Research groups and science museums want to show a robot hand working among people who may touch it and shake it. They need an air-driven soft right hand of human size and layout: four fingers, a thumb and a wrist on a short forearm. It bolts to a stand or a robot arm, gestures, and hands light objects to visitors.

Fingers and wrist are to be covered and white, so that gestures read from a distance and no joint can pinch. Visitors should also be able to see where the air goes. The hand works indoors.

The air comes from an existing valve box with fifteen separately valved lines. Its keyed plug fits a 15-way panel coupling with an M22 x 1 thread and tails for hose of 3 mm outside and 2 mm bore. The stand has a 30 mm opening for this coupling.

A small prototype workshop builds the hand. It uses no tooling that it can't make itself, and one fitter puts each hand together.

| Item | Target or limit |
|---|---|
| Volume | 3 a year |
| Object to hold | 0.5 kg, a ball of about 60 mm |
| Wrist centre to longest fingertip | at most 230 mm |
| Mounting face to longest fingertip | at most 400 mm |
| Forearm diameter | at most 65 mm |
| Mass | at most 500 g |
| Curl of each finger, all joints together | at least 200° |
| Wrist travel | at least ±25° up and down, ±15° sideways |
| Air | 4 bar working, 6 bar proof, 15 lines |
| Loss of air | fingers and thumb open by themselves |
| Repair | hoses in the forearm reachable with hand tools |
| Mounting | four M4 on a 36 mm circle, 3 mm dowel on the same circle, midway between two of them |

# The design

**Eighteen joints on fifteen lines**

I start with the ball. It weighs 4.9 N. If the thumb and two fingers hold it by friction alone, at a coefficient of 0.6, each finger presses with at most 4.9 / (3 x 0.6) = 2.7 N, and the thumb, which stands against both, with up to 4.9 / (2 x 0.6) = 4.1 N. The pulp of a straight index finger lies about 78 mm beyond its base hinge, so that joint needs 0.21 N m. The middle joint needs 0.11 and the end joint 0.04. At the wrist the ball can hang 140 mm off the axis, which makes 0.69 N m. The hand's own 2 N at about 0.1 m brings this to 0.9 N m.

Three joints in each finger, with 90, 80 and 70°, give the curl. With four in the thumb and two in the wrist I have eighteen. A line for every digit joint and four for the wrist would take twenty, and the box has fifteen. So each finger gets one line for its base and one that its middle and end joints share. The thumb gets three and the wrist four. The price is that the work decides how a shared line's two joints divide the bend.

**Bladders on the joints, not cylinders in the forearm**

Cylinders in the forearm could pull tendons. At 27 to 41 N each, eleven tendons would load the wrist with about 350 N, and every wrist movement would pull on the fingers. Soft hoses cross the wrist far more easily, so the drives go on the joints.

Each drive is a folded silicone bladder, which in a finger lies on the back of the joint. A woven polyamide sheath takes the pressure, and a 0.3 mm braided lacing gathers it into every valley. The finger base has eleven folds, 14.6 mm over the crests. The wall's mean diameter of 10.75 mm gives 91 mm² x 0.4 N/mm² = 36 N, and at 10.2 mm above the hinge that is 0.37 N m. Ninety degrees open the drive by 16 mm, so each fold goes from 2.3 to 3.75 mm. A half circle over that takes 5.9 mm of cloth and the fold has 7.5, so it still pushes at the end.

The push falls as the folds open. At full bend, less the return band, I estimate 0.27 N m at the base, 0.15 at the middle and 0.08 at the end joint. All three are above the need, and all are to be tested. The thumb's middle joint has the same drive as a finger's and needs 0.11 x 4.1 / 2.7 = 0.17 N m, but it grips the ball nearly straight, where I estimate over 0.25. Silicone bands over the folds straighten the digits when the air goes.

**Hinges without pins**

A pinned finger joint would need a fork with cheeks under 2 mm thick in a 9 mm bone. The folds also have to be tied down to something that can't stretch. A strap of polyamide webbing, 13.9 x 9 x 0.5 mm, does both jobs: its ends are bonded into slits in the two links, and it bends between them. The links' noses butt above it when the finger is straight, and bevelled lips meet below it at the end of the range.

The hand's own hard case is a fingertip pressed backward. Less what sleeve and hoses take, the wrist can push there with about 1.7 N m / 0.204 m = 8.3 N, and I reckon with 8.5. Over 88 mm, against noses that butt about 2.3 mm above the strap, that pulls it with some 330 N. The bond has 112 mm², so it sees 3 MPa. The links are phenolic laminate, milled flat and slit.

The thumb's base and side swing stand at right angles, and each takes the other's torque sideways, which would twist a strap. These two get a tongue and fork on a hollow steel pin, and the two links beyond the thumb's root are aluminium. The swing stops at 40°, and the thumb grips on that stop.

Each digit sits in a polycarbonate mount that is in one piece with a 9 mm rod. On the longest, 8.5 N x 144 mm bend the rod with 17 MPa. But a visitor can press harder once the wrist lies on its cords, and polycarbonate yields near 60 MPa, which takes only 8.5 N x 60 / 17 = 30 N. The 0.8 mm fillet at the rod's boss lowers this, by a notch factor that I still have to work out. Stronger straps alone won't do: at 100 N, which a visitor easily reaches, 330 x 100 / 8.5 = 3900 N would press the links' noses together on 1.4 x 9 mm, and these 310 MPa crush the laminate. So the hand misses the brief's touch and handshake, and none may be released to the public yet. Each digit must be made to give way before its straps, noses or rod break: at the fingertip that is between the 8.5 N above and the 23 N at which a strap reaches the 900 N that it bears, or less if the rod's notch asks for it. The wrist's cords must be made stronger, since 100 N at a fingertip can pull one with 100 N x 204 / 17.5 = 1170 N. It bears 600, and the lip of its eye in the plate is only 1.3 mm thick, so the eyes have to be worked out with it. The palm frame must be made stronger too, and for that I have to work out how its posts and foot share such a push. The model doesn't have these three changes. With them, the whole hand must be tested for a visitor's hardest push and handshake.

**A wrist that lets eleven hoses through**

Four bellows stand between two 54 mm aluminium plates, 46 mm apart. Each pushes with about 170 mm² x 0.4 = 68 N. Two together give 1.7 N m sideways at a 12.7 mm lever, and 1.9 N m up and down at 13.8 mm. I estimate 1.3 N m at the ends of travel. Three bellows on the same circle would save a line, but one alone gives 68 N x 18.75 mm = 1.3 N m, and by the same fall about 0.95 at the end. That leaves almost nothing for the sleeve and the hoses.

Something must hold the plates against 272 N of thrust. A universal joint with bronze yokes does it: on the 3 mm pin, two ears of 2.15 mm carry 21 MPa. A 2 mm guide plate on the joint's trunnion keeps the waists of the bellows from bowing out, and four cords stop the travel. The digits' hoses pass through a lane on each side of the yokes, most of them in two layers.

**Palm and forearm in clear plastic**

The palm is a box. A domed polycarbonate block on the wrist plate carries three posts, and a 12 mm polycarbonate frame hangs on these and stands on the plate with a foot. The frame takes the five rods, and most of the hoses pass over it and then loop in the open to the mounts. A black laminate heel beside the block leads the little finger's two lines outward.

In the forearm a 46 mm acrylic tube shows the hoses. They run unbroken through a black acetal carrier, where a pressed-in gland squeezes an O-ring onto each, so a pull doesn't reach the barbs. An acrylic collar joins tube and wrist with eight stainless steel screws. They show in it, but 100 N at a fingertip make 23 N m there and pull one screw with 240 N. On the thread's 3.39 mm² that is 71 MPa, and clear polycarbonate screws would yield near 60.

**Three hands a year**

Wrist plates, links and blocks are milled, and mounts and fittings turned. The wrist guide and the straps are laser-cut. Silicone is pressed in shop-made moulds, the bladders round a mandrel that they stretch off. The white sleeves are stretch knit, cut flat, sewn, and steamed on a last. I buy the coupling, ring nut, screws, heat-set inserts, O-rings, hose, cord, thread and rubber bands.

Each drive is laced, bound on its fittings and tested before it goes in. A digit is built from its root outward, and its base hose is pushed on before the mount slides up that hose. Then come wrist, collar, palm and digits. The hoses are led back, the wrist sleeve is closed, and the glands go in. Tube and connector plate are cemented last.

For repair, the wrist sleeve is unbound and drawn back, and the ring nut and eight collar screws come out. Collar, tube and plate then slide off rearward as one, over glands that lie within 33.2 mm in a 34 mm bore. A new bladder can be bound onto the old fittings.

**Check against the brief**

- Volume: met; nothing needs more than shop-made moulds and lasts.
- Holding 0.5 kg: to be tested. I estimate that the three-digit grip bears 8 N against 4.9. A pinch of thumb and index is for light things only.
- Wrist centre to fingertip: met, 204 mm along the forearm's axis and 209 mm in a straight line.
- Mounting face to fingertip: met, 352 mm.
- Forearm diameter: met, 58 mm at the collar.
- Mass: 368 g by estimate, to be weighed; it may come nearer 400 g.
- Finger curl: met by geometry, 240° on all four.
- Wrist travel: met by geometry, ±30° and ±20°. Torque at the ends is to be tested.
- Air: fifteen lines, met. Proof at 6 bar is to be tested on every drive. The wrist's lacing carries 0.6 x 9.7 x 4.4 = 26 N there, and the cord breaks at 150 N.
- Loss of air: the bands open all digits, to be tested. The wrist has no bands and goes slack against its cords.
- Repair: to be tried. The hand comes off its stand first, and a short hex key has to reach the collar screws between the wrist plates. The fanned-out hoses and the knot of their rubber band stand up to 18 mm off the axis, and have to be squeezed through the 34 mm bore.
- Mounting: met; four M4 and, midway between two of them, the 3 mm dowel hole lie on a 36 mm circle, and the 28 mm ring nut clears the 30 mm opening.
- Touch and handshake: missed; a visitor's hard push can break a digit, a cord or the palm frame.
- White cover: met, with white knit over all digits and the wrist.
- No pinching: not shown. The knit is 0.5 mm thick and can give way into the notches under the knuckles. Each joint has to be tried, and a firmer layer put under the knit where one pinches.
- Sight of the air: met up to the sleeves; translucent hoses show through the clear tube, collar and palm, and only the black carrier and heel hide them for a short way.

Some weak spots remain. The 0.9 N m at the wrist is more than the 0.8 I rate its drives for, though less than they give. That stays open: either a long run at 0.9 N m justifies a higher rating, or the bellows must become larger. Pressure sets torque, not angle, and nothing in the hand measures position. The little finger's hoses bend to about 2.2 times their diameter, close to the 2 that they bear; if one kinks on the first hand, its loop must be led wider. Strap strength is a hand sum and needs a pull test.

design.py (build123d, millimetres) builds the pieces and their assembly, and ends with product, the parts list, where each made piece names the folder of its shop programs. Its other words: bodies: what moves as one, the first standing still; joins: how the copies of a body hold; joints: a tree, each at 0 in the pose drawn; stops: copies that meet at the end of a range; cables: drawn only; order: each copy with the way it comes from, and how far; show: about six seconds of the product at work; stands: false if it is held, hung or bolted down; mounted: what a wall, door or bench holds; slings: cloth or cord fast to two bodies; bends: pressed aside as the other moves; yearly: how many are made in a year; spec: the ratings, loads, sizes and flows of such a product; drives: what moves each axis; tools: tool points with their payload. Part 1 of 3:

FILE: design.py
"""Air-driven soft right hand: five fabric-covered digits and a two-axis wrist on a clear forearm.

Hand frame: origin in the wrist's centre, X along the forearm, Y toward the thumb, Z out of the back.
A mount's frame: origin in the middle of its shoulder, X along the digit, Z toward its first drive.
A knuckle's frame, which is also that of the link beyond it: origin in the middle of its drive, with the hinge below.
"""
import math
from bisect import bisect
from collections import defaultdict, namedtuple
from itertools import accumulate

from build123d import *


HAND = Pos(0, 0, 84.6) * Rot(0, 21, 0) * Rot(90, 0, 0)
LEAD = 0.3  # lead-in chamfer
SLIP = 0.1  # play of a seat that is pushed or cemented in

# Hoses of soft polyurethane, 3 x 2 and 1.5 x 1: they bear 10 bar and bend to twice their diameter.
HOSE_D, FEED_D, FEED_SHORT = 3, 1.5, 2  # the feed tube runs inside a digit
HOSE_HOLE = 3.2
TAIL_D, TAIL_L, TAIL_BORE, BARB_D, BARB_L = 2.2, 4, 1.2, 2.5, 1.5  # barbed tail for hose of 2 mm bore

# Forearm
TUBE_D, TUBE_WALL, TUBE_L, TUBE_CHAMFER = 46, 2, 100, 0.6
TUBE_BORE = TUBE_D - 2 * TUBE_WALL
TUBE_SEAT, TUBE_LAP = TUBE_BORE + 0.5, 10  # both ends are bored true
COLLAR_D, COLLAR_L, COLLAR_BORE, COLLAR_WEB, COLLAR_CHAMFER, COLLAR_EDGE = 58, 18, 41, 3, 1, 0.5
COLLAR_WAY = 34  # the glands pass through it
SCALLOPS, SCALLOP_R, SCALLOP_DEPTH = 8, 24, 1.8
COLLAR_SCREW_D, COLLAR_SCREW_HEAD, COLLAR_SCREW_L, COLLAR_SCREW_R, COLLAR_TAP, COLLAR_CORNER = 2.5, 4.7, 12, 24.2, 9, 5.5
COLLAR_SCREW_ANGLES = [a + s * 14 for a in range(0, 360, 90) for s in (-1, 1)]
CARRIER_D, CARRIER_BORE, CARRIER_OUT = 32, 29, 7
CARRIER_L = CARRIER_OUT + TUBE_LAP + COLLAR_L - SLIP
NOTCH_W, LANE_NOTCH_W, NOTCH_L = 5.5, 10, 15  # where hoses leave the carrier for the bellows and the lanes
FLANGE_D, FLANGE_T, FLANGE_FLAT, FLANGE_CORNER = 37, 2, 16.5, 6  # of the carrier
PORT_WEB, BUNDLE_X, FAN_X, FAN = 7, -80, -106, 1.3  # behind its band the bundle fans out to that many times its width
BAND_KNOT_AT, BAND_KNOT_D, BAND_KNOT_L = 198, 3.5, 4
PORTS = [(r * math.cos(math.radians(a)), r * math.sin(math.radians(a)))
         for r, angles in ((12.2, range(0, 360, 36)), (5.5, range(18, 360, 72))) for a in angles]
# Glands: across the flats and the turned corners, length of the hexagon, how far it stands off the carrier
Gland = namedtuple("Gland", "flats d length stagger")
GLANDS = {"Hose gland": Gland(8, 8.8, 5.5, 0), "Long hose gland": Gland(8, 8.8, 5.5, 6), "Slim hose gland": Gland(5, 5.4, 5.5, 8)}
GLAND_TURNS = (10, 42, 25, 0, 50, 18, 35, 5, 55, 28, 0, 20, 40, 10, 30)  # they are pressed in any way round
GLAND_NECK, GLAND_FOOT, GLAND_SEAT, GLAND_TIGHT = 2.5, 5.4, 4.5, 0.08
GLAND_STEM, GLAND_SEAT_L, GRIP_BORE, GRIP_CORD = 4.2, 5.3, 2.5, 1  # an O-ring lies under each gland
CONNECTOR_T, CONNECTOR_LAP, CONNECTOR_BORE, BOLT_CIRCLE, DOWEL_D = 3, 5, 29, 36, 3
COUPLING_D, COUPLING_L, COUPLING_THREAD, COUPLING_NOSE, COUPLING_KEY = 28, 6, 22, 20, (3, 1.2)
COUPLING_FLAT, CUTOUT_CORNER = 10, 2.5  # the flat on its thread, from the axis, and the corners of its D-hole
COUPLING_PORTS = [(0.7 * y, 0.7 * z) for y, z in PORTS]
RING_NUT_OD, RING_NUT_H, RING_NUT_N, RING_NUT_SLOT, RING_NUT_DEPTH = 28, 3.5, 4, 3, 1.4
DOG = {2: (1, 1)}  # ISO 4028: diameter and length of the point
WASHER_BORE, WASHER_D, WASHER_T = 3.2, 7, 0.5  # ISO 7089 M3

# Wrist
WRIST_HALF, PLATE_T, PLATE_D = 23, 4, 54
PALM_X = WRIST_HALF + PLATE_T
FLEXION, SIDE_BEND = 30, 20
BELLOWS_Y, BELLOWS_Z = 12.7, 13.8  # between the upper and the lower pair, two layers of hoses have 2.2 of play
BELLOWS_AT = [(y * BELLOWS_Y, z * BELLOWS_Z) for y, z in ((1, 1), (-1, 1), (-1, -1), (1, -1))]
LANE_FROM, LANE_TO, LANE_W, LANE_CHAMFER = 6.4, 22, 6.8, 0.6
WRIST_CROSS = 8.5  # wider than the yokes are thick, so that their ears pass each other with both axes bent
YOKE_W, YOKE_T, YOKE_GAP, YOKE_THROAT, YOKE_SCREW = 13, 7, WRIST_CROSS + 2 * SLIP, 8, 3
TRUNNION_D, TRUNNION_PLAY, TRUNNION_L = 4.5, 0.04, 26
WRIST_PIN_D, WRIST_PIN, WRIST_PIN_RUN, WRIST_PIN_SEAT = 3, 14, 3.05, 2.98  # the m6 pin is 0.012 to 0.028 tight in its H7 seats
GUIDE_T, GUIDE_WINDOW, GUIDE_EYE, GUIDE_RIM, GUIDE_SCREW, GUIDE_FILLET = 2, 17.4, 13, 2.2, 11, 3
WRIST_STEM_D, STEM_GROOVE_D, STEM_GROOVE_W, STEM_SCREW_L = 5, 3.9, 1.2, 5
EYE_R, EYE_D, EYE_ANGLES, CORD_D = 24.3, 1.5, range(0, 360, 90), 0.8
EYE_MOUTH, TACK_R, TACK_ANGLES = 1.4, 28, (0, 90, 270)  # the eyes at which the sleeve's front is tacked on

# Palm
# Domes: points of the outline, middle of the crown, z of the foot and of the top, fullness (2: an ellipse)
Dome = namedtuple("Dome", "outline crown foot top full")
BLOCK_Z, DOME_FLAT, DOME_LEVELS = 4, 0.3, 12
PALM_DOME = Dome([(17, 0), (27, -5), (40, -2), (52, 5), (60, 12), (62, 19.5), (59, 26), (52, 31), (46, 31.5), (41.5, 32), (39.5, 36.5), (35, 39), (30, 37),
                  (29.2, 32), (29.4, 27.5), (26.6, 23), (18, 18), (14, 10)], (38, 17), 7, 17, 2.6)
HEEL_DOME = Dome([(16, -18), (27, -24), (38, -22.5), (46.5, -17.5), (53, -11), (57, -2.5), (59.5, 5), (57.5, 10), (51.5, 10.5), (45, 8.5), (38, 5), (27, 4),
                  (16, -1), (12, -10)], (38, -7), 6, 15, 3)
HEEL_OUTLINE = [(PALM_X, -23, 0), (40.5, -23, 2), (43, -28.3, 1.2), (56.5, -14.5, 18), (62, 11.8, 6), (47, 11, 10), (41, 7, 6), (36.5, 0, 4), (PALM_X, 0, 0)]
EDGE_FLANK, EDGE_LEG_Y, EDGE_LEG_Z = [(44.4, -26.4), (53.8, -13.2)], -13.2, -3.8
EDGE_PORTS, EDGE_PORT_DEPTHS, EDGE_STEM_D, EDGE_STEM_L = (3.3, 10), (6.2, 3.8), 3.5, 3
EDGE_FITTING_D, EDGE_FITTING_L, EDGE_NOSE_D, EDGE_NOSE_L = 6.5, 10, 4.8, 1.5
EDGE_GROOVE_AT, EDGE_GROOVE_W, EDGE_GROOVE_D = 7.5, 0.5, 5.7
NIPPLE_L = 3.2  # it has no shoulder, so its seat holds it square
BLOCK_SCREWS, BLOCK_TAP, INSERT_D = [(4, 10), (18, 8)], 8.8, 4.5
BLOCK_INSERT_D, BLOCK_INSERT_L = 4, 8  # knurled M3 heat-set insert
POSTS, POST_D, POST_BORE, POST_SEAT = [(34.5, 33.5), (39.5, 24), (49, 22.5)], 8, 3.2, 11.5
CAP_D, CAP_H, CAP_BEVEL, CAP_STEM, CAP_TAP = 6.5, 4.5, 1.5, 5, 5.5  # the inserts over the posts
POST_PILOT, POST_PILOT_L, POST_SCREW_L, POST_SCREW_SUNK = 6, 1.8, 30, 2
FRAME_Z, FRAME_T, FRAME_ROUND = -15, 12, 3
FRAME_TOP, FRAME_BOTTOM = FRAME_Z + FRAME_T / 2, FRAME_Z - FRAME_T / 2
FOOT_T, FOOT_END, FOOT_SCREW = 8, -12.5, (-6.5, FRAME_Z)
ROD_D, ROD_SEAT, ROD_SCREW, ROD_FILLET, BOSS_D = 9, 9, 6, 0.8, 11
MOUNT_AF, MOUNT_FACETS, MOUNT_L, MOUNT_CHAMFER, NECK_D, NECK_L = 17.8, 12, 12, 0.8, 15.6, 3.5
DRIVE_Z, HOSE_SOCKET = 3, 5
# Ways through a mount, as (y, z) on its rear face and on its neck: the first drive's hose, then the feed tubes
FINGER_WAYS = ((2.1, 5.5), (0, DRIVE_Z)), ((-2.1, 5.5), (-5.2, 2.2))
THUMB_WAYS = ((-2.9, 5.3), (0, DRIVE_Z)), ((1.2, 5.9), (5.2, 2.2)), ((-5.6, 2.1), (-5.2, 2.2))
# Mounts: free length of the rod, length of its boss, (y, z) of its axis, ways
Mount = namedtuple("Mount", "rod boss axis ways")
LONG_MOUNT, SHORT_MOUNT = Mount(17, 6, (-2.6, -3.4), FINGER_WAYS), Mount(3, 0, (1.5, -3.4), FINGER_WAYS)
THUMB_MOUNT = Mount(5, 0, (3.4, -1.5), THUMB_WAYS)

# Skeleton of a digit
BONE_W, TONGUE_W, FORK_GAP, THROAT_GAP, STOP_GAP, STOP_R = 9, 5.2, 5.3, 0.4, 0.05, 0.5
STRAP_T, STRAP_DEPTH, STRAP_FREE, STRAP_LIP, NOSE_FILLET = 0.5, 7, 0.7, 1.8, 1.05  # a hinge strap's depth in each link, and how much of that is free
SWING_HEEL = 1.2
PIN_D, PIN_PLAY, PIN_BORE, PIN_MOUTH = 2.5, 0.04, 1.1, 1.7
WALL_TOP, WALL_T, WALL_CHAMFER, WALL_FILLET = 3, 3.5, 1.5, 1.6
HORN_W, HORN_NECK, HORN_HEAD, HORN_R, HORN_H, HORN_INSET = 2, 1.6, 3, 1.05, 2.7, 2
TANG_Z, TANG_T, TANG_END, TANG_SCREW, TANG_CHAMFER, SLOT_R = -2.5, 5, -8.5, -3.5, 1, 1.3
RUN_OUT = 0.5  # a chamfer ends in a cone whose axis stands that far off the edge
BASE_FACE = 10.5  # where a digit's first drive begins
STEM_D, STEM_L, SOCKET_L = 3, 1.8, 2.8
CRANK_ANGLE = 45
CROSS_WALL, THUMB_CRANK = 5, Pos(23, 0, -12.2) * Rot(0, CRANK_ANGLE, 0)  # from the swing's knuckle to the middle one
LUG_OUT, LUG_BOTTOM, LUG_H = 2.7, -10, 3.7  # on the cross's flank, for the swing's feed tube
PAD_D, PAD_END_D, PAD_EDGE, PAD_BORE, PAD_STEM, PAD_NUB, PULP_R = 7.4, 5.2, 1, 2.8, 5.5, 3.8, 3
PAD_NECK_D, PAD_NECK_FROM, PAD_NECK_TO = 2, 1.8, 3.6  # the pad snaps into this groove of its stem

# Drives. Length; number and pitch of the folds; diameter over the crests and in the valleys; width of a valley;
# then, for a knuckle: distance from the hinge, height of the bone over it, valleys that are tied to it, width and thickness of the return band,
# degrees at which the links meet, and whether the hinge is a pin instead of a strap.
# At the end of its range each fold still has more cloth than a half circle takes, so that it keeps pushing on its neighbours.
Folds = namedtuple("Folds", "length count pitch crest valley gap arm eye ties band limit pinned", defaults=(None,) * 6)
BASE = Folds(30, 11, 2.3, 14.6, 8.4, 0.4, 10.2, 2.6, (-1.5, 1.5), (1.5, 0.8), 90, False)
OUTER = Folds(18, 6, 2.3, 13.6, 6.3, 0.4, 9.3, 2.2, (0,), (1, 0.6), 80, False)
END = OUTER._replace(length=16, count=5, crest=12, arm=8.5, ties=(-0.5, 0.5), limit=70)
THUMB = BASE._replace(length=22.6, count=8, crest=16, arm=11.8, eye=3, ties=(-1, 1), pinned=True)
SWING = OUTER._replace(length=13.4, count=4, arm=10.2, eye=2.5, band=BASE.band, limit=40, pinned=True)
WRIST = Folds(2 * WRIST_HALF, 9, 4.4, 19.4, 11.5, 2)
DRIVES = {"Base": BASE, "Outer": OUTER, "End": END, "Thumb": THUMB, "Swing": SWING, "Wrist": WRIST}
BLADDER_T, SHEATH_T, THREAD_D, TIE_D, BINDING_W = 0.5, 0.25, 0.3, 0.4, 2
CUFF_STRETCH = 0.1  # of a bladder's end on its barb

# Digits: rod axis at the mount's shoulder, heading, roll, mount, first link, second link, tip pad
Digit = namedtuple("Digit", "x y heading roll mount first second pad")
LONG_FIRST, SHORT_FIRST, LONG_SECOND, SHORT_SECOND, LONG_PAD, SHORT_PAD = 37.5, 33.5, 27, 21, 12.5, 7
DIGITS = {
    "index": Digit(89, 43.6, 0, 0, LONG_MOUNT, LONG_FIRST, LONG_SECOND, LONG_PAD),
    "middle": Digit(91, 24.7, -4.4, 0, LONG_MOUNT, LONG_FIRST, LONG_SECOND, SHORT_PAD),
    "ring": Digit(79.5, 11.4, -12.4, 0, SHORT_MOUNT, SHORT_FIRST, SHORT_SECOND, SHORT_PAD),
    "little": Digit(54, 0.5, -17.2, 0, SHORT_MOUNT, SHORT_FIRST, SHORT_SECOND, SHORT_PAD),
    "thumb": Digit(28.3, 56.8, 65, -65, THUMB_MOUNT, None, LONG_SECOND, LONG_PAD),
}

# Digit sleeves, about the axis of their drives. Rows: x, y0 to y1 across, z0 to z1 high, fullness of the belly (2: an ellipse); then the slant of a fold
CLOTH_T = 0.5
RING_POINTS, RING_STEP, BACK_FULL = 32, 1.1, 2.1
NECK_R, HEM_W, TIP_EDGE = NECK_D / 2 + CLOTH_T, 2.5, 1
NECK_ROWS = [(x, -NECK_R, NECK_R, -DRIVE_Z - NECK_R, NECK_R - DRIVE_Z, 2) for x in (THREAD_D, NECK_L)]
SLEEVE_ROWS = {
    "index": [(8, -7.9, 8, -12.8, 7.1, 2.9), (12.5, -7.9, 8, -13.6, 8.9, 3.1), (18, -8.1, 8.8, -13.8, 10.2, 3), (22.5, -8.1, 8.1, -13.7, 9.6, 3.2),
              (27.5, -8.5, 8.8, -13.7, 10.2, 2.9), (31.5, -8.3, 7.9, -13.8, 9.2, 3.1), (36.5, -9, 8.8, -13.9, 10.1, 2.8), (42, -7.1, 7.1, -13.8, 7.5, 3.3),
              (46.5, -6.8, 6.8, -13.5, 6.3, 3.3), (52, -6.8, 6.8, -13.3, 6.7, 3.2), (58.5, -8.5, 8, -13.1, 9.4, 2.8), (63, -7.4, 7.4, -13.1, 8.8, 2.9),
              (68.3, -8.2, 7.9, -13.1, 9.2, 2.7), (73, -6.7, 6.7, -13.1, 6.5, 3.3), (78, -6.5, 6.5, -12.6, 6.4, 3.5), (82, -6.6, 6.6, -12.4, 6.7, 3.3),
              (87.3, -7.6, 8, -12.2, 8.5, 2.9), (91.5, -6.9, 7.1, -12.3, 8, 3.1), (95.5, -7.5, 8.2, -12.4, 8.4, 3.2), (101, -5.8, 6.7, -12.5, 7, 3.4),
              (106.5, -4.6, 6.5, -12.5, 5.3, 3), (109.3, -4.6, 5.6, -7.6, 4.7, 2.5), (111.3, -4.5, 5.6, -5.8, 4.6, 2.4)],
    "middle": [(8, -7.6, 7.8, -13, 7.2, 2.9), (12.5, -7.7, 8, -13.8, 9, 3), (17, -8, 8.3, -13.9, 9.9, 2.8), (22, -8.1, 8.1, -13.9, 9.6, 2.9),
               (27.5, -8.8, 8.6, -13.9, 10.3, 2.7), (31, -8.3, 8, -14, 9.3, 2.9), (36.5, -9.9, 8.5, -14.1, 10.8, 2.7), (42.5, -7.4, 7.1, -13.9, 7.8, 3.2),
               (47, -7, 6.9, -13.5, 6.5, 3.3), (52.5, -7.7, 7.2, -13.1, 7, 3.1), (58.5, -9.8, 9, -12.8, 10, 2.7), (63.3, -8, 7.9, -12.8, 8.7, 2.8),
               (67.8, -8.8, 8.7, -12.9, 9.3, 2.7), (72.8, -7, 6.9, -12.9, 6.5, 3.2), (77, -6.7, 6.6, -12.5, 6.4, 3.4), (81.5, -7.1, 6.9, -12.1, 6.7, 3.2),
               (85.5, -8.1, 7.9, -12.1, 8.5, 2.8), (88.8, -7.3, 7.1, -12.2, 7.9, 3), (92.5, -8.1, 8.1, -12.3, 8.8, 2.9), (97, -6.6, 6.4, -12.6, 7.4, 3.5),
               (100.7, -6.4, 6.2, -12.2, 6.9, 3.2), (103.8, -5.1, 4.7, -6.6, 5.3, 2.5), (106.3, -4.9, 4.1, -4.4, 4.4, 2.4)],
    "ring": [(8, -7.7, 7.9, -12.8, 7.1, 2.9), (12, -7.8, 7.8, -13.7, 8.7, 3.1), (17, -8.3, 8.5, -13.8, 10.1, 2.8), (21, -8.1, 8.1, -13.7, 9.5, 3),
             (25.8, -8.6, 8.9, -13.7, 10.5, 2.8), (30, -8.2, 8.2, -13.9, 9.5, 3.2), (35.3, -8.4, 9.5, -14, 10.2, 3), (40.8, -6.7, 7.9, -14.1, 7.7, 3.6),
             (44.3, -6.3, 7.3, -13.9, 6.5, 3.9), (49, -6.3, 7.7, -13.5, 6.6, 3.7), (54.3, -7.7, 9.5, -13.2, 9.4, 3.1), (57.5, -7.4, 8.4, -13.1, 8.7, 3),
             (62.3, -7.9, 9.1, -13.1, 9.7, 2.9), (67.3, -6.8, 7.1, -13.1, 7.4, 3.4), (70.3, -6.3, 6.3, -12.9, 6.5, 3.6), (75.5, -7.5, 8, -12.4, 8.7, 3),
             (79.3, -6.8, 6.8, -12.4, 8, 3.2), (83.3, -7.9, 7.8, -12.5, 9.3, 2.9), (87.3, -6.4, 6.4, -12.8, 7.2, 3.5), (91, -6, 5.8, -12.2, 6.9, 3.4),
             (93.8, -5, 4.6, -6.6, 5.1, 2.5), (96.5, -4.6, 4, -4.2, 4.1, 2.3)],
    "thumb root": [(7, -8.4, 9.8, -13.4, 7.5, 2.8, 0), (10, -10.1, 13.3, -15.2, 10.2, 3.1, 4), (13, -11.3, 16.6, -16.9, 12.4, 2.4, 8),
                   (17, -10, 15.1, -16.9, 10.6, 2.5, 12), (22, -13.3, 17.8, -17, 12.4, 2.1, 14), (26, -12.6, 15.7, -16.5, 10.5, 2.4, 16),
                   (32, -15.4, 16.9, -17.5, 12, 2.5, 10), (39, -12.5, 13.1, -14.7, 8.8, 2.8, 10), (45, -12.1, 12.5, -13.8, 7.7, 3, 4)],
    "thumb knee": [(0, -11.3, 11.5, -12.2, 10, 2.9)],
    "thumb": [(-5.5, -10, 8.6, -12.9, 8.6, 2.7), (-1.5, -8.2, 7.8, -12.8, 8.6, 3), (4, -8.9, 7.9, -12.9, 9.2, 3), (9.5, -7.2, 7.1, -12.8, 7, 3.2),
              (13.5, -6.8, 6.8, -12.6, 6.4, 3.3), (17.5, -7.1, 7.1, -12.3, 6.9, 3), (21.5, -8.7, 8.9, -12.1, 9.2, 2.7), (26, -7.5, 7.6, -12.2, 8, 2.8),
              (31, -8.6, 8.5, -12.2, 8.6, 2.8), (37, -6.5, 6.3, -12.4, 7.1, 3.3), (42.5, -5.9, 5, -12.2, 5.6, 2.9), (46, -5.1, 4.8, -8.6, 4.5, 2.4),
              (49.5, -4.6, 4.3, -6, 4.2, 2.3)],
}
THUMB_KNEE = Pos(52, 0, -2.5) * Rot(0, CRANK_ANGLE / 2, 0)  # the sleeve's section over the crank

# Wrist sleeve. Rows: x, y of the centre, radius in the creases, height of the folds, slant toward the thumb
HEM_X, HEM_R, SEAM_W, SEAM_H = PALM_X - LEAD - THREAD_D, PLATE_D / 2 + CLOTH_T, 1.3, 0.45
WRIST_ROWS = [(-HEM_X, 0, HEM_R, 0, 0), (-23.5, 0, HEM_R, 0, 0), (-20, -0.4, 29.4, 0.2, 0), (-15, -0.9, 29.8, 0.6, 1), (-6, -1, 29.8, 1.9, 5),
              (8, -1.1, 29.9, 2, 10), (17, -0.8, 29.6, 1.9, 12), (24, 0.2, 28.5, 1.9, 13), (30, 0.8, 27, 1.3, 13), (34.5, 1.3, 26.3, 0.2, 13)]
# Its creases run diagonally over the back, and alike over the palm side: their x at even angles from the thumb's side round to the edge
CREASES = [(-34, -30, -20, -9.5, -2, -0.3, 1, 2), (-20, -19, -7, -3, 4.5, 8.7, 11, 11.5), (-3, -1.5, 6.5, 12.5, 16.5, 17, 19.5, 20),
           (5, 8, 15.5, 23, 26, 26.5, 29, 30), (21, 19.5, 22, 29, 34, 36, 40, 41)]
CREASE_FROM, CREASE_W, WRIST_POINTS = -12, 2.6, 72

# kind: drill, ream or tap; sink: the countersink's diameter; pointed: the drill's point is part of an air way
Bore = namedtuple("Bore", "at along d depth kind sink pointed", defaults=("drill", 0, False))
REAM_STOCK = 0.2
PITCH = {2: 0.4, 2.5: 0.45, 3: 0.5, 4: 0.7}
X, Y, Z = Vector(1, 0, 0), Vector(0, 1, 0), Vector(0, 0, 1)


# ---------------------------------------------------------------- features

def cut_holes(bores):
    """Sinks the holes into the part that is being built. A tapped hole is drilled three pitches deeper than its thread."""
    up = (Align.CENTER, Align.CENTER, Align.MIN)
    for b in bores:
        with Locations(Plane(b.at, z_dir=b.along)):
            Cylinder(b.d / 2, b.depth, align=up, mode=Mode.SUBTRACT)
            if b.kind == "tap":
                Cylinder((b.d - PITCH[b.d]) / 2, b.depth + 3 * PITCH[b.d], align=up, mode=Mode.SUBTRACT)
            if b.pointed:
                r = (b.d - REAM_STOCK * (b.kind == "ream")) / 2
                with Locations((0, 0, b.depth)):
                    Cone(r, 0, 0.6 * r, align=up, mode=Mode.SUBTRACT)
            if b.sink:
                with Locations((0, 0, -LEAD)):
                    Cone(b.sink / 2 + LEAD, b.d / 2, (b.sink - b.d) / 2 + LEAD, align=up, mode=Mode.SUBTRACT)


def half_section(points):
    """The sketch of a turned piece from its (x, radius) corners."""
    with BuildSketch() as sketch:
        Polygon(*points, align=None)
    return sketch.sketch


def turned(outside, bore=0, holes=()):
    with BuildPart() as piece:
        revolve(half_section([(outside[0][0], bore / 2), *outside, (outside[-1][0], bore / 2)]), Axis.X)
        cut_holes(holes)
    return piece.part


def stem(d, length):
    """A stem that slips into a hole of that size, and stands back from its shoulder at x = 0."""
    r = (d - SLIP) / 2
    return [(-length, r - 0.2), (LEAD - length, r), (0, r)]


def tail(x):
    """A hose tail that stands back from x."""
    barb = x - TAIL_L + BARB_L
    return [(x - TAIL_L, 1), (barb, BARB_D / 2), (barb, TAIL_D / 2), (x, TAIL_D / 2)]


def flipped(outside, about=0):
    return [(2 * about - x, r) for x, r in outside[::-1]]


def corners(sketch, *points):
    return [v for v in sketch.vertices() if any(math.dist((v.X, v.Y), p[:2]) < 0.01 for p in points)]


def mouth(part, x, within):
    """The edges of the opening in the face at x, inside that diameter."""
    return [e for e in part.edges().filter_by(Plane.YZ) if abs((e @ 0).X - x) < 0.01 and math.hypot((e @ 0).Y, (e @ 0).Z) < within / 2 - 0.5]


def rounded_outline(outline):
    """A sketch from its corners, each with its radius."""
    with BuildSketch() as sketch:
        Polygon(*[p[:2] for p in outline], align=None)
        for p in outline:
            if p[2]:
                fillet(corners(sketch, p), p[2])
    return sketch.sketch


def flatted(d, flat, corner, play=0):
    """The sketch of a circle with one flat below its centre, which lets a piece in one way round only."""
    with BuildSketch() as sketch:
        Circle((d + play) / 2)
        with Locations((0, -flat - play / 2)):
            Rectangle(d, d, align=(Align.CENTER, Align.MAX), mode=Mode.SUBTRACT)
        fillet(sketch.vertices().group_by(Axis.Y)[0], corner)
    return sketch.sketch


def radial(angle):
    return Vector(0, math.cos(math.radians(angle)), math.sin(math.radians(angle)))


def point(place, x, y=0, z=0):
    return (place * Pos(x, y, z)).position


def way(place, direction):
    return point(place, *direction) - place.position


def mount_frame(name):
    d = DIGITS[name]
    return Pos(d.x, d.y, FRAME_Z) * Rot(0, 0, d.heading) * Rot(d.roll, 0, 0) * Pos(-Vector(0, *d.mount.axis))


def rod_seat(name):
    """Where a digit's rod meets the edge of the palm frame."""
    d = DIGITS[name]
    return Pos(d.x, d.y, FRAME_Z) * Rot(0, 0, d.heading) * Pos(-MOUNT_L - d.mount.rod, 0, 0)


# ---------------------------------------------------------------- forearm
# The collar is screwed to the wrist and keeps the hose carrier; tube and connector plate are cemented on in turn.
# With the ring nut and the collar's screws out, the three slide off over carrier, glands and coupling.

def make_forearm_tube():
    with BuildPart() as tube:
        with BuildSketch(Plane.YZ):
            Circle(TUBE_D / 2)
            Circle(TUBE_BORE / 2, mode=Mode.SUBTRACT)
        extrude(amount=TUBE_L)
        chamfer(tube.faces().sort_by(Axis.X)[-1].outer_wire().edges(), TUBE_CHAMFER)
        for x, lap in ((0, CONNECTOR_LAP), (TUBE_L, TUBE_LAP)):
            with BuildSketch(Plane.YZ.offset(x)):
                Circle(TUBE_SEAT / 2)
            extrude(amount=lap + LEAD, both=True, mode=Mode.SUBTRACT)
    return tube.part


CONNECTOR_OUTSIDE = [(-CONNECTOR_T, TUBE_D / 2 - 0.5), (0.5 - CONNECTOR_T, TUBE_D / 2), (0, TUBE_D / 2), *flipped(stem(TUBE_SEAT, CONNECTOR_LAP))]
CONNECTOR_HOLE = COUPLING_THREAD, COUPLING_FLAT, CUTOUT_CORNER, 2 * SLIP
CONNECTOR_HOLES = [*[Bore(X * -CONNECTOR_T + radial(a) * BOLT_CIRCLE / 2, X, 4, CONNECTOR_T + CONNECTOR_LAP, "tap") for a in range(45, 360, 90)],
                   Bore(X * -CONNECTOR_T + Z * BOLT_CIRCLE / 2, X, DOWEL_D, CONNECTOR_T + CONNECTOR_LAP, "ream")]


def make_connector_plate():
    """Carries the hose coupling in a D-hole, which takes the torque of the ring nut and of the plug's collar.
    Its rear face is bolted to a stand or an arm: four M4, a dowel, and its rim as the pilot"""
    with BuildPart() as plate:
        add(turned(CONNECTOR_OUTSIDE))
        with BuildSketch(Plane.YZ):
            Circle(CONNECTOR_BORE / 2)
        extrude(amount=TUBE_LAP, mode=Mode.SUBTRACT)
        extrude(Plane.YZ * flatted(*CONNECTOR_HOLE), amount=-CONNECTOR_T, mode=Mode.SUBTRACT)
        chamfer(mouth(plate, 0, CONNECTOR_BORE), LEAD)
        cut_holes(CONNECTOR_HOLES)
    return plate.part


CARRIER_R = (CARRIER_D - SLIP) / 2
FLANGE, FLANGE_SEAT = (FLANGE_D, FLANGE_FLAT, FLANGE_CORNER), -FLANGE_T  # in the collar
FLANGE_X = CARRIER_OUT + TUBE_LAP + FLANGE_SEAT
CARRIER_OUTSIDE = [(0, CARRIER_R - 0.5), (0.5, CARRIER_R), (FLANGE_X, CARRIER_R), (FLANGE_X, FLANGE_D / 2), (FLANGE_X + FLANGE_T, FLANGE_D / 2),
                   (FLANGE_X + FLANGE_T, CARRIER_R), (CARRIER_L, CARRIER_R)]
BELLOWS_R, BELLOWS_OUT = math.hypot(BELLOWS_Y, BELLOWS_Z), [Vector(0, y, z).normalized() for y, z in BELLOWS_AT]
NOTCHES = [*[(out, NOTCH_W) for out in BELLOWS_OUT], (Y, LANE_NOTCH_W), (-Y, LANE_NOTCH_W)]
CARRIER_HOLES = [b for y, z in PORTS for b in (Bore((0, y, z), X, GLAND_SEAT, GLAND_SEAT_L, "ream", GLAND_SEAT + 2 * LEAD, pointed=True),
                                               Bore((0, y, z), X, HOSE_HOLE, PORT_WEB))]


def make_hose_carrier():
    """The black core runs through the collar up to the wrist plate, and the hoses run through it unbroken.
    Its flange centres and stops it in the collar and is clocked by its flat, so that a notch faces each bellows and each lane."""
    with BuildPart() as carrier:
        revolve(half_section([(0, 0), *CARRIER_OUTSIDE, (CARRIER_L, CARRIER_BORE / 2), (PORT_WEB, CARRIER_BORE / 2), (PORT_WEB, 0)]), Axis.X)
        extrude(Plane.YZ * flatted(*FLANGE), amount=CARRIER_L, mode=Mode.INTERSECT)
        for out, width in NOTCHES:
            with Locations(Plane(X * CARRIER_L + out * CARRIER_R, x_dir=X, z_dir=out)):
                Box(2 * NOTCH_L, width, width, mode=Mode.SUBTRACT)
        cut_holes(CARRIER_HOLES)
    return carrier.part


COLLAR_OUTSIDE = [*stem(TUBE_SEAT, TUBE_LAP), (0, COLLAR_D / 2 - COLLAR_EDGE), (COLLAR_EDGE, COLLAR_D / 2),
                  (COLLAR_L - COLLAR_EDGE, COLLAR_D / 2), (COLLAR_L, COLLAR_D / 2 - COLLAR_EDGE)]
COLLAR_HOLES = [Bore(X * COLLAR_L + radial(a) * COLLAR_SCREW_R, -X, COLLAR_SCREW_D, COLLAR_TAP, "tap") for a in COLLAR_SCREW_ANGLES]


def hose_room():
    """The sketch of the collar's hollow: its corners take the outermost hoses"""
    with BuildSketch() as sketch:
        RegularPolygon(COLLAR_BORE / 2, SCALLOPS, major_radius=False)
        fillet(sketch.vertices(), COLLAR_CORNER)
    return sketch.sketch


def make_collar():
    """A fluted ring with a square shoulder. Steel screws enter it from inside the wrist: 100 N at a fingertip make 23 N m there
    and pull one of them with 240 N, or 74 MPa."""
    with BuildPart() as collar:
        add(turned(COLLAR_OUTSIDE, COLLAR_WAY))
        extrude(Plane.YZ.offset(COLLAR_WEB) * hose_room(), amount=COLLAR_L, mode=Mode.SUBTRACT)
        with BuildSketch(Plane.YZ):
            with PolarLocations(COLLAR_D / 2 - SCALLOP_DEPTH + SCALLOP_R, SCALLOPS):
                Circle(SCALLOP_R)
        extrude(amount=COLLAR_L, mode=Mode.SUBTRACT)
        extrude(Plane.YZ.offset(FLANGE_SEAT) * flatted(*FLANGE, SLIP), amount=COLLAR_L, mode=Mode.SUBTRACT)
        chamfer(mouth(collar, COLLAR_WEB, COLLAR_BORE), COLLAR_CHAMFER)
        cut_holes(COLLAR_HOLES)
    return collar.part


def gland_outside(g):
    back, bevel = -g.stagger - g.length, (g.d - GLAND_SEAT) / 4
    foot = [(-g.stagger, g.d / 2), (-g.stagger, GLAND_FOOT / 2), (0, GLAND_FOOT / 2)] if g.stagger and g.d > GLAND_FOOT else [(0, g.d / 2)]
    return [(back - GLAND_NECK, GLAND_SEAT / 2), (back, GLAND_SEAT / 2), (back, g.d / 2 - bevel), (back + bevel, g.d / 2), *foot,
            *flipped(stem(GLAND_SEAT + SLIP + GLAND_TIGHT, GLAND_STEM))]


def gland_mouths(g):
    return [Bore(X * gland_outside(g)[k][0], X * s, HOSE_HOLE, 1, sink=HOSE_HOLE + 2 * LEAD) for k, s in ((0, 1), (-1, -1))]


def hose_gland(g):
    """It slides freely along the hose once that lies in the carrier, and is pressed in up to its shoulder. The O-ring that it pushes into the seat
    is squeezed 20 to 30% on a hose of 2.9 to 3.1, and keeps a pull off the barbs beyond. Levered out by its hexagon, it lets the hose go."""
    with BuildPart() as gland:
        add(turned(gland_outside(g), HOSE_HOLE, gland_mouths(g)))
        with BuildSketch(Plane.YZ.offset(-g.stagger)):
            Circle(g.d)
            RegularPolygon(g.flats / 2, 6, major_radius=False, mode=Mode.SUBTRACT)
        extrude(amount=-g.length, mode=Mode.SUBTRACT)
    return gland.part


def make_hose_gland():
    return hose_gland(GLANDS["Hose gland"])


def make_long_hose_gland():
    return hose_gland(GLANDS["Long hose gland"])


def make_slim_hose_gland():
    return hose_gland(GLANDS["Slim hose gland"])


# ---------------------------------------------------------------- wrist, under its sleeve
# The bellows' stems slip into the plates, and a set screw from the rim keeps each. A plate comes off by these and its two yoke screws.

# Eyes from a plate's rim to its inner face, for the stop cords; they are threaded from outside
EYE_HOLES = [b for a in EYE_ANGLES for b in (Bore(radial(a) * EYE_R, X, EYE_D, PLATE_T),
                                             Bore(X * PLATE_T / 2 + radial(a) * PLATE_D / 2, -radial(a), EYE_MOUTH, PLATE_D / 2 - EYE_R))]
STEM_HOLES = [b for out in BELLOWS_OUT for b in (Bore(out * BELLOWS_R, X, WRIST_STEM_D, PLATE_T, "ream"),
                                                 Bore(X * PLATE_T / 2 + out * PLATE_D / 2, -out, 2, (PLATE_D - STEM_GROOVE_D) / 2 - BELLOWS_R, "tap"))]
REAR_PLATE_HOLES = [*EYE_HOLES, *STEM_HOLES, *[Bore((0, 0, s * YOKE_SCREW), X, 2.2, PLATE_T, sink=4.5) for s in (-1, 1)],
                    *[Bore(X * PLATE_T + radial(a) * COLLAR_SCREW_R, -X, COLLAR_SCREW_D + 2 * SLIP, PLATE_T, sink=COLLAR_SCREW_HEAD) for a in COLLAR_SCREW_ANGLES]]
FRONT_PLATE_HOLES = [*EYE_HOLES, *STEM_HOLES, *[Bore((PLATE_T, s * YOKE_SCREW, 0), -X, 2.2, PLATE_T, sink=4.5) for s in (-1, 1)],
                     *[Bore((0, s * y, z), X, 3.2, PLATE_T, sink=6.75) for s in (-1, 1) for y, z in BLOCK_SCREWS],
                     Bore((0, *FOOT_SCREW), X, 3, PLATE_T, "tap")]


def wrist_plate(holes):
    with BuildPart() as plate:
        with BuildSketch(Plane.YZ):
            Circle(PLATE_D / 2)
            with GridLocations(LANE_FROM + LANE_TO, 0, 2, 1):  # the digits' hoses slide in these lanes, over chamfered and tumbled edges
                RectangleRounded(LANE_TO - LANE_FROM, LANE_W, 2.1, mode=Mode.SUBTRACT)
        extrude(amount=PLATE_T)
        chamfer([e for side in plate.faces().filter_by(Axis.X) for lane in side.inner_wires() for e in lane.edges()], LANE_CHAMFER)
        cut_holes(holes)
    return plate.part


def make_rear_wrist_plate():
    return wrist_plate(REAR_PLATE_HOLES)


def make_front_wrist_plate():
    return wrist_plate(FRONT_PLATE_HOLES)


def yoke_holes(pivot):
    return [Bore((0, YOKE_W / 2, 0), -Y, pivot, YOKE_W, "ream"), *[Bore((-WRIST_HALF, s * YOKE_SCREW, 0), X, 2, 7, "tap") for s in (-1, 1)]]


def wrist_yoke(pivot):
    """Half of the greased pin-and-block universal joint that takes the 280 N of the four bellows in its bronze eyes."""
    with BuildPart() as yoke:
        with BuildSketch(Plane.XZ) as side:
            with Locations((-WRIST_HALF, 0)):
                Rectangle(WRIST_HALF + YOKE_T / 2, YOKE_T, align=(Align.MIN, Align.CENTER))
            fillet(side.vertices().group_by(Axis.X)[-1], YOKE_T / 2 - 0.1)
        extrude(amount=YOKE_W / 2, both=True)
        Box(2 * YOKE_THROAT, YOKE_GAP, YOKE_T, mode=Mode.SUBTRACT)
        cut_holes(yoke_holes(pivot))
    return yoke.part


def make_rear_yoke():
    return wrist_yoke(TRUNNION_D)


def make_front_yoke():
    return wrist_yoke(WRIST_PIN_RUN)


WRIST_CROSS_HOLES = [Bore(v * WRIST_CROSS / 2, -v, d, WRIST_CROSS, "ream") for v, d in ((Y, WRIST_PIN_SEAT), (Z, TRUNNION_D))]


def make_wrist_cross():
    with BuildPart() as cross:
        Box(WRIST_CROSS, WRIST_CROSS, WRIST_CROSS)
        chamfer(cross.edges().filter_by(Axis.Y), LEAD)
        cut_holes(WRIST_CROSS_HOLES)
    return cross.part


GUIDE_X = -WRIST.pitch / 2  # in a valley: four folds behind it take the side bend, five before it the flexion
TRUNNION_FLAT = GUIDE_X + GUIDE_T / 2
TRUNNION = [(x - TRUNNION_L / 2, (TRUNNION_D - TRUNNION_PLAY) / 2 - less) for x, less in ((0, LEAD), (LEAD, 0), (TRUNNION_L - LEAD, 0), (TRUNNION_L, LEAD))]
TRUNNION_HOLES = [Bore(Y * TRUNNION_D / 2, -Y, WRIST_PIN_SEAT, TRUNNION_D, "ream"),
                  *[Bore((s * GUIDE_SCREW, 0, TRUNNION_FLAT), Z, 2, TRUNNION_D / 2 - TRUNNION_FLAT, "tap") for s in (-1, 1)]]


def make_wrist_trunnion():
    """The wrist pin passes through it and locks it in the cross; the guide is screwed to the flats on its ends."""
    with BuildPart() as trunnion:
        add(turned(TRUNNION))
        with Locations(*[(s * TRUNNION_L / 2, 0, TRUNNION_FLAT) for s in (-1, 1)]):
            Box(TRUNNION_L - GUIDE_WINDOW + 1, TRUNNION_D, TRUNNION_D, align=(Align.CENTER, Align.CENTER, Align.MAX), mode=Mode.SUBTRACT)
        cut_holes(TRUNNION_HOLES)
    return trunnion.part


def make_wrist_guide():
    """An eye round the waist of each bellows takes its side thrust, and the difference in push between the folds behind and before it."""
    with BuildPart() as guide:
        with BuildSketch() as plan:
            Circle(GUIDE_WINDOW / 2 + GUIDE_RIM)
            with Locations(*BELLOWS_AT):
                Circle(GUIDE_EYE / 2 + GUIDE_RIM)
            with GridLocations(0, 2 * GUIDE_SCREW, 1, 2):
                Rectangle(2 * BELLOWS_Y, 2 * (GUIDE_SCREW - BELLOWS_Z + GUIDE_RIM) + GUIDE_EYE)
            for low, high, radius in ((1, GUIDE_SCREW, GUIDE_FILLET / 2), (GUIDE_SCREW, PLATE_D / 2, GUIDE_FILLET)):
                fillet([v for v in plan.vertices() if 1 < abs(v.X) < BELLOWS_Y - 1 and low < abs(v.Y) < high], radius)
            Circle(GUIDE_WINDOW / 2, mode=Mode.SUBTRACT)
            with Locations(*BELLOWS_AT):
                Circle(GUIDE_EYE / 2, mode=Mode.SUBTRACT)
            with GridLocations(0, 2 * GUIDE_SCREW, 1, 2):
                Circle(1.1, mode=Mode.SUBTRACT)
        extrude(amount=GUIDE_T)
    return guide.part


# ---------------------------------------------------------------- palm
# Wrist plate, palm block, posts and frame close a box: the frame hangs on three piloted posts and stands on the plate with a foot.

POST_PILOT_SEAT, CAP_SEAT = POST_PILOT_L + 2 * SLIP, CAP_D + 2 * SLIP
PALM_BLOCK_HOLES = [*[Bore((PALM_X, y, z), X, BLOCK_INSERT_D, BLOCK_INSERT_L + 1) for y, z in BLOCK_SCREWS],
                    *[Bore((x, y, POST_SEAT), -Z, INSERT_D, POST_SEAT - BLOCK_Z) for x, y in POSTS]]


def dome(d):
    """An upright skirt from the palm's hose room, and a crown whose outline draws in toward its middle."""
    rings, last = [], math.acos(DOME_FLAT ** (d.full / 2))
    for k in range(DOME_LEVELS + 1):
        turn = last * (1 - math.cos(0.85 * math.pi * k / DOME_LEVELS)) / (1 - math.cos(0.85 * math.pi))
        size, rise = math.cos(turn) ** (2 / d.full), (math.sin(turn) / math.sin(last)) ** (2 / d.full)
        rings.append([Vector(d.crown) + (Vector(p) - Vector(d.crown)) * size + Z * (d.foot + (d.top - d.foot) * rise) for p in d.outline])
    with BuildPart() as body:
        loft([Face(Wire([Edge.make_spline(r, periodic=True)])) for r in rings])
        extrude(body.faces().sort_by(Axis.Z)[0], amount=d.foot - BLOCK_Z)
    return body.part


def cut_post_seats(z, d, depth):
    with Locations(*[(x, y, z + depth / 2) for x, y in POSTS]):
        Cylinder(d / 2, abs(depth), mode=Mode.SUBTRACT)


def make_palm_block():
    """The clear back of the hand: a dome with a lobe toward the thumb. All its threads are metal inserts."""
    with BuildPart() as block:
        add(dome(PALM_DOME))
        split(bisect_by=Plane.YZ.offset(PALM_X))
        extrude(Pos(-SLIP, SLIP) * rounded_outline(HEEL_OUTLINE), amount=PALM_DOME.top, dir=Z, mode=Mode.SUBTRACT)
        cut_post_seats(POST_SEAT, CAP_SEAT, PALM_DOME.top)
        cut_post_seats(BLOCK_Z, POST_PILOT, POST_PILOT_SEAT)
        cut_holes(PALM_BLOCK_HOLES)
    return block.part


CAP_INSERT = [*stem(INSERT_D, CAP_STEM), (0, CAP_D / 2), (CAP_H - CAP_BEVEL, CAP_D / 2), (CAP_H, CAP_D / 2 - CAP_BEVEL)]
CAP_THREAD = Bore(X * -CAP_STEM, X, 3, CAP_TAP, "tap")


def make_cap_insert():
    """It is bonded into the palm block, and its head takes the pull of a post's screw."""
    return turned(CAP_INSERT, holes=[CAP_THREAD])


FLANK = Pos(*EDGE_FLANK[0]) * Rot(0, 0, math.degrees(math.atan2(EDGE_FLANK[1][1] - EDGE_FLANK[0][1], EDGE_FLANK[1][0] - EDGE_FLANK[0][0])) - 90)
EDGE_SEATS = [FLANK * Pos(0, s, 0) for s in EDGE_PORTS]
EDGE_ELBOWS = [point(seat, -depth) for seat, depth in zip(EDGE_SEATS, EDGE_PORT_DEPTHS)]
EDGE_LEG = [HEEL_OUTLINE[0], (HEEL_OUTLINE[1][0] + 0.5, HEEL_OUTLINE[1][1], 3.5), *[(*p, 0) for p in EDGE_FLANK], (PALM_X, EDGE_LEG_Y, 0)]
EDGE_BLOCK_HOLES = [*[Bore((PALM_X, -y, z), X, 3, BLOCK_TAP, "tap") for y, z in BLOCK_SCREWS],
                    *[Bore((PALM_X, p.Y, 0), X, STEM_D, NIPPLE_L + 0.7, "ream", pointed=True) for p in EDGE_ELBOWS],
                    *[Bore((PALM_X, p.Y, 0), X, 1.6, p.X - PALM_X + 0.3, pointed=True) for p in EDGE_ELBOWS],
                    *[Bore(seat.position, way(seat, -X), EDGE_STEM_D, depth, "ream", pointed=True) for seat, depth in zip(EDGE_SEATS, EDGE_PORT_DEPTHS)]]


def make_edge_block():
    """Polished black heel of the palm: a dome on a lip that overhangs the edge fittings. The leg under it leads the little finger's two lines to them."""
    with BuildPart() as block:
        add(dome(HEEL_DOME))
        with Locations((PALM_X, 0, BLOCK_Z)):
            Box(PLATE_D, 2 * PLATE_D, HEEL_DOME.foot - BLOCK_Z, align=(Align.MIN, Align.CENTER, Align.MIN))
        extrude(rounded_outline(HEEL_OUTLINE), amount=2 * HEEL_DOME.top, dir=Z, mode=Mode.INTERSECT)
        extrude(Plane.XY.offset(EDGE_LEG_Z) * rounded_outline(EDGE_LEG), amount=BLOCK_Z - EDGE_LEG_Z, dir=Z)
        cut_holes(EDGE_BLOCK_HOLES)
    return block.part


EDGE_GROOVE = [(EDGE_GROOVE_AT, EDGE_FITTING_D / 2), (EDGE_GROOVE_AT, EDGE_GROOVE_D / 2)]
EDGE_FITTING = [*stem(EDGE_STEM_D, EDGE_STEM_L), (0, EDGE_FITTING_D / 2), *EDGE_GROOVE, *flipped(EDGE_GROOVE, EDGE_GROOVE_AT + EDGE_GROOVE_W / 2),
                (EDGE_FITTING_L - EDGE_NOSE_L, EDGE_FITTING_D / 2), (EDGE_FITTING_L, EDGE_NOSE_D / 2)]
EDGE_FITTING_BORE, EDGE_SOCKET = 1.8, Bore(X * EDGE_FITTING_L, -X, HOSE_D + SLIP, HOSE_SOCKET, pointed=True)  # its hose is cemented in


def make_edge_fitting():
    return turned(EDGE_FITTING, EDGE_FITTING_BORE, [EDGE_SOCKET])


FOOT_X, FRAME_CORNER = PALM_X + FOOT_T, FRAME_ROUND + 0.2
THUMB_LUG_Y = 29.3  # the lug's back, which faces the wrist sleeve

def lug(name, right, left):
    """The two corners of the frame's face for one rod, from their distance off its axis."""
    return [(*tuple(point(rod_seat(name), 0, off))[:2], FRAME_CORNER) for off in (-right, left)]


# x, y, corner radius
FRAME_OUTLINE = [(PALM_X, FOOT_END, FRAME_CORNER), (FOOT_X, FOOT_END, FRAME_CORNER), (FOOT_X, -1.5, 2), *lug("little", 5.5, 10), (55, 9.5, 6), (64.5, 6.8, 4),
                 (62, 49.5, 4), (43.5, 49.5, 14), (35, 38.5, 4), *lug("thumb", 6.5, 6.5), (8.6, THUMB_LUG_Y, FRAME_CORNER), (31.5, THUMB_LUG_Y, 2.5),
                 (31.5, 18, 3), (PALM_X, 14, 4)]
FRAME_WINDOW = [(38.5, 30, 1.8), (49.5, 29.5, 2.5), (48.5, 42, 2.5)]  # under the arch from the thumb to the index finger
ROD_SEATS = {n: Bore(point(rod_seat(n), FRAME_ROUND), way(rod_seat(n), -X), ROD_D, FRAME_ROUND + ROD_SEAT + 0.5, "ream") for n in DIGITS}
FLAT_SEATS = ("little", "thumb")  # these end too near the frame's edge for a drill's point, and must have a flat floor
FRAME_HOLES = [*ROD_SEATS.values(),
               *[Bore(point(rod_seat(n), -ROD_SCREW, 0, -FRAME_T / 2), Z, 2.5 + SLIP, FRAME_T / 2) for n in DIGITS],
               Bore((PALM_X, *FOOT_SCREW), X, 3.4, FOOT_T),
               *[Bore((x, y, FRAME_TOP), -Z, POST_BORE, FRAME_T) for x, y in POSTS]]


def make_palm_frame():
    with BuildPart() as frame:
        with BuildSketch(Plane.XY.offset(FRAME_BOTTOM)):
            add(rounded_outline(FRAME_OUTLINE))
            add(rounded_outline(FRAME_WINDOW), mode=Mode.SUBTRACT)
        extrude(amount=FRAME_T)
        fillet(frame.edges().filter_by(Axis.Z, reverse=True), FRAME_ROUND)
        cut_post_seats(FRAME_TOP, POST_PILOT, -POST_PILOT_SEAT)
        cut_post_seats(FRAME_BOTTOM, POST_PILOT + 2 * SLIP, POST_SCREW_SUNK)
        cut_holes(FRAME_HOLES)
    return frame.part


POST_END = [*stem(POST_PILOT, POST_PILOT_L), (0, POST_D / 2)]
POST = POST_END + flipped(POST_END, (BLOCK_Z - FRAME_TOP) / 2)


def make_palm_post():
    return turned(POST, POST_BORE)


def mount_way(m, k):
    """Where way k enters a mount, where it leaves, and its direction."""
    rear, front = Vector(-MOUNT_L, *m.ways[k][0]), Vector(NECK_L, *m.ways[k][1])
    return rear, front, (front - rear).normalized()


def mount_holes(m):
    """The first drive's hose passes right through; each other hose is cemented into a socket, and its feed tube into the hole beyond.
    The rod's screw clocks the digit, and sits where the rod's bending has nearly run out"""
    holes = [Bore((TANG_SCREW, 0, -MOUNT_AF / 2), Z, 2, MOUNT_AF / 2 + TANG_Z - TANG_T / 2, "tap"),
             Bore(Vector(-MOUNT_L - m.rod - ROD_SCREW, *m.axis) - rod_screw_way(m) * ROD_D / 2, rod_screw_way(m), 2.5, ROD_D, "tap")]
    for k in range(len(m.ways)):
        rear, front, along = mount_way(m, k)
        if k:
            holes += [Bore(rear - along, along, HOSE_D + SLIP, HOSE_SOCKET + 1, pointed=True),
                      Bore(front + along, -along, FEED_D + SLIP, (front - rear).length - HOSE_SOCKET + 1)]
        else:
            holes.append(Bore(rear - along, along, HOSE_HOLE, (front - rear).length + 2))
    return holes


def rod_screw_way(m):
    return radial(90 - DIGITS["thumb"].roll * (m is THUMB_MOUNT))


MOUNT_R = MOUNT_AF / 2 / math.cos(math.pi / MOUNT_FACETS) + SLIP


def rod_outside(m):
    """What is turned about the rod's axis: the rod, its boss, and the stock for the head."""
    r, head = (ROD_D - SLIP / 2) / 2, math.ceil(math.hypot(*m.axis) + MOUNT_R - SLIP)
    end, step = -MOUNT_L - m.rod - ROD_SEAT, -MOUNT_L - m.boss
    return [(end, r - LEAD), (end + LEAD, r), (step, r), *[(step, BOSS_D / 2), (-MOUNT_L, BOSS_D / 2)] * bool(m.boss), (-MOUNT_L, head), (NECK_L, head)]


def tang_slot():
    """The floor of the slot for the skeleton's tang"""
    with BuildSketch(Plane.YZ.offset(TANG_END)) as sketch:
        with Locations((0, TANG_Z)):
            RectangleRounded(BONE_W + SLIP, TANG_T + SLIP, SLOT_R)
    return sketch.sketch


def digit_mount(m):
    """Mount and rod are one piece. 8.5 N at a fingertip, all that the wrist can press with, bend the rod with 17 MPa.
    The tang fits its slot on all four sides and is bedded in epoxy: the same force sideways presses its flanks with 8 MPa."""
    outside = rod_outside(m)
    end = outside[0][0]
    with BuildPart() as mount:
        rod = [(x, r, ROD_FILLET * (x == after[0])) for (x, r), after in zip(outside, outside[1:])]
        revolve(Pos(0, *m.axis) * rounded_outline([(end, 0, 0), *rod, (*outside[-1], 0), (NECK_L, 0, 0)]), Axis((0, *m.axis), X))
        with BuildSketch(Plane.YZ):
            RegularPolygon(MOUNT_AF / 2, MOUNT_FACETS, major_radius=False, rotation=180 / MOUNT_FACETS)
        extrude(amount=-end, both=True, mode=Mode.INTERSECT)
        add(turned([(end, MOUNT_R), (-MOUNT_CHAMFER, MOUNT_R), (0, MOUNT_R - MOUNT_CHAMFER), *flipped(stem(NECK_D, NECK_L))]), mode=Mode.INTERSECT)
        extrude(tang_slot(), amount=NECK_L - TANG_END, mode=Mode.SUBTRACT)
        chamfer(mouth(mount, NECK_L, NECK_D), LEAD)
        cut_holes(mount_holes(m))
    return mount.part


def make_long_mount():
    return digit_mount(LONG_MOUNT)


def make_short_mount():
    return digit_mount(SHORT_MOUNT)


def make_thumb_mount():
    return digit_mount(THUMB_MOUNT)


# ---------------------------------------------------------------- skeleton, under the sleeves
# A link is a flat bone with an upright wall on which the drives push. A drive's folds are tied down to a strap of webbing that cannot stretch,
# and this strap is the hinge: its ends are bonded in slits of the two links, and it bends between them.
# The links' noses butt above the strap when the digit is straight, and their bevelled lips meet under it at the end of the range.
# A strap bears 900 N. The folds pull it with 50, on the stop with 200, and 8.5 N backward at a fingertip with 330, or 3 MPa in its bond.
# The thumb's base and swing each take the other's torque sideways, and so have a tongue and a fork on a steel pin.

def horn(place):
    """Side view of the mushroom on a wall's top, over which a return band is hooked."""
    with BuildSketch() as sketch:
        with Locations(place * Pos(0, WALL_TOP)):
            Rectangle(HORN_HEAD, HORN_H, align=(Align.CENTER, Align.MIN))
            with Locations(*[(s * (HORN_NECK / 2 + HORN_R), HORN_R) for s in (-1, 1)]):
                Circle(HORN_R, mode=Mode.SUBTRACT)
    return Plane.XZ * sketch.sketch


def belly(f):
    """The underside of the bones at a knuckle."""
    return -f.arm - (f.eye if f.pinned else STRAP_LIP)


def nose(f):
    """A bone's end at a strap, from its lip upward: distance from the hinge, z and corner radius."""
    bevel, play = math.tan(math.radians(f.limit / 2)), STOP_GAP / 2
    return [(play + STRAP_LIP * bevel, belly(f), 0), (play + STRAP_FREE, -f.arm - STRAP_FREE / bevel, 0), (play + STRAP_FREE, STRAP_T - f.arm, NOSE_FILLET),
            (play, STRAP_T + STRAP_FREE - f.arm, 0), (play, f.eye - f.arm, 0)]


def front_end(f, hinge):
    face, top = hinge - f.length / 2, f.eye - f.arm
    end = [(hinge + f.eye, belly(f), f.eye), (hinge + f.eye, top, STOP_R)] if f.pinned else [(hinge - x, z, r) for x, z, r in nose(f)]
    return [*end, (face, top, WALL_FILLET), (face, WALL_TOP, 0)]


def rear_end(f):
    face, top = f.length / 2, f.eye - f.arm
    end = [(-f.eye, top, f.eye - 0.1), (-f.eye, belly(f), f.eye)] if f.pinned else nose(f)[::-1]
    return [(face, WALL_TOP, 0), (face, top, WALL_FILLET), *end]


def pin_hole(f, place, width):
    return Bore(point(place, 0, width / 2, -f.arm), way(place, -Y), PIN_D, width, "ream")


def socket(place, x, along, depth=SOCKET_L):
    return Bore(point(place, x), way(place, along), STEM_D, depth, "ream", pointed=depth == SOCKET_L)


def feed_hole(entry, chamber):
    """A feed tube's way from a wall's rear edge to the room behind a drive's barb."""
    along = (Vector(chamber) - Vector(entry)).normalized()
    return Bore(Vector(entry) - along * FEED_D, along, FEED_D + SLIP, (Vector(chamber) - Vector(entry)).length + FEED_D, pointed=True)


# outline: (x, z, corner radius); wall: the stretch of its top that is chamfered; rear, front: its knuckles, or None; hinge: the front one's place
Link = namedtuple("Link", "outline wall rear front hinge holes")
TANG_TOP, TANG_BOTTOM = (TANG_Z - DRIVE_Z + s * TANG_T / 2 for s in (1, -1))


def root_link(f):
    hinge, rear = BASE_FACE + f.length / 2, BASE_FACE - WALL_T
    outline = [*front_end(f, hinge), (rear, WALL_TOP, 0), (rear, TANG_TOP, WALL_FILLET), (TANG_END, TANG_TOP, 0.5), (TANG_END, TANG_BOTTOM, 0.5),
               (NECK_L + 1, TANG_BOTTOM, WALL_FILLET), (BASE_FACE, belly(f), 4)]
    return Link(outline, (rear, BASE_FACE), None, f, Pos(hinge, 0, 0),
                [socket(Pos(), BASE_FACE, -X, WALL_T), Bore((TANG_SCREW, 0, TANG_BOTTOM), Z, DOG[2][0] + SLIP, DOG[2][1] + 0.5)])


def middle_link(f, following, length):
    """One hole runs through the wall, from drive to drive."""
    rear, front = f.length / 2, length - following.length / 2
    taper = [(rear, belly(f), 0), (front, belly(following), 4)]
    return Link(front_end(following, length) + rear_end(f) + taper, (rear, front), f, following, Pos(length, 0, 0), [socket(Pos(), rear, X, front - rear)])


def first_link(length):
    """The base drive's plug shuts the rear of the hole, and the feed tube enters just before it."""
    link, rear = middle_link(BASE, OUTER, length), BASE.length / 2
    return link._replace(holes=[*link.holes, feed_hole((rear, -BONE_W / 2, -4.8), (rear + 5.6, -0.2, -0.3))])


def second_link(length):
    return middle_link(OUTER, END, length)


SOLE_FROM, TIP_FACE = END.length / 2, END.length / 2 + WALL_T
PAD_BED = [(STRAP_DEPTH + 1, belly(END), 0), (TIP_FACE, -PAD_D / 2 - 2, 0)]  # the pad lies on the tip link's slope and front


def tip_link():
    return Link([*rear_end(END), *PAD_BED, (TIP_FACE, WALL_TOP, 0)], (END.length / 2, TIP_FACE), END, None, None, [socket(Pos(), TIP_FACE, -X, WALL_T)])


def link_holes(link):
    pins = [pin_hole(f, place, width) for f, place, width in ((link.rear, Pos(), TONGUE_W), (link.front, link.hinge, BONE_W)) if f and f.pinned]
    return pins + link.holes


def strap_slits(link):
    """The hinge line of each of a link's slits, with x pointing out of the link."""
    return [place * Pos(0, 0, -f.arm) for f, place in ((link.rear, Rot(0, 0, 180)), (link.front, link.hinge)) if f and not f.pinned]
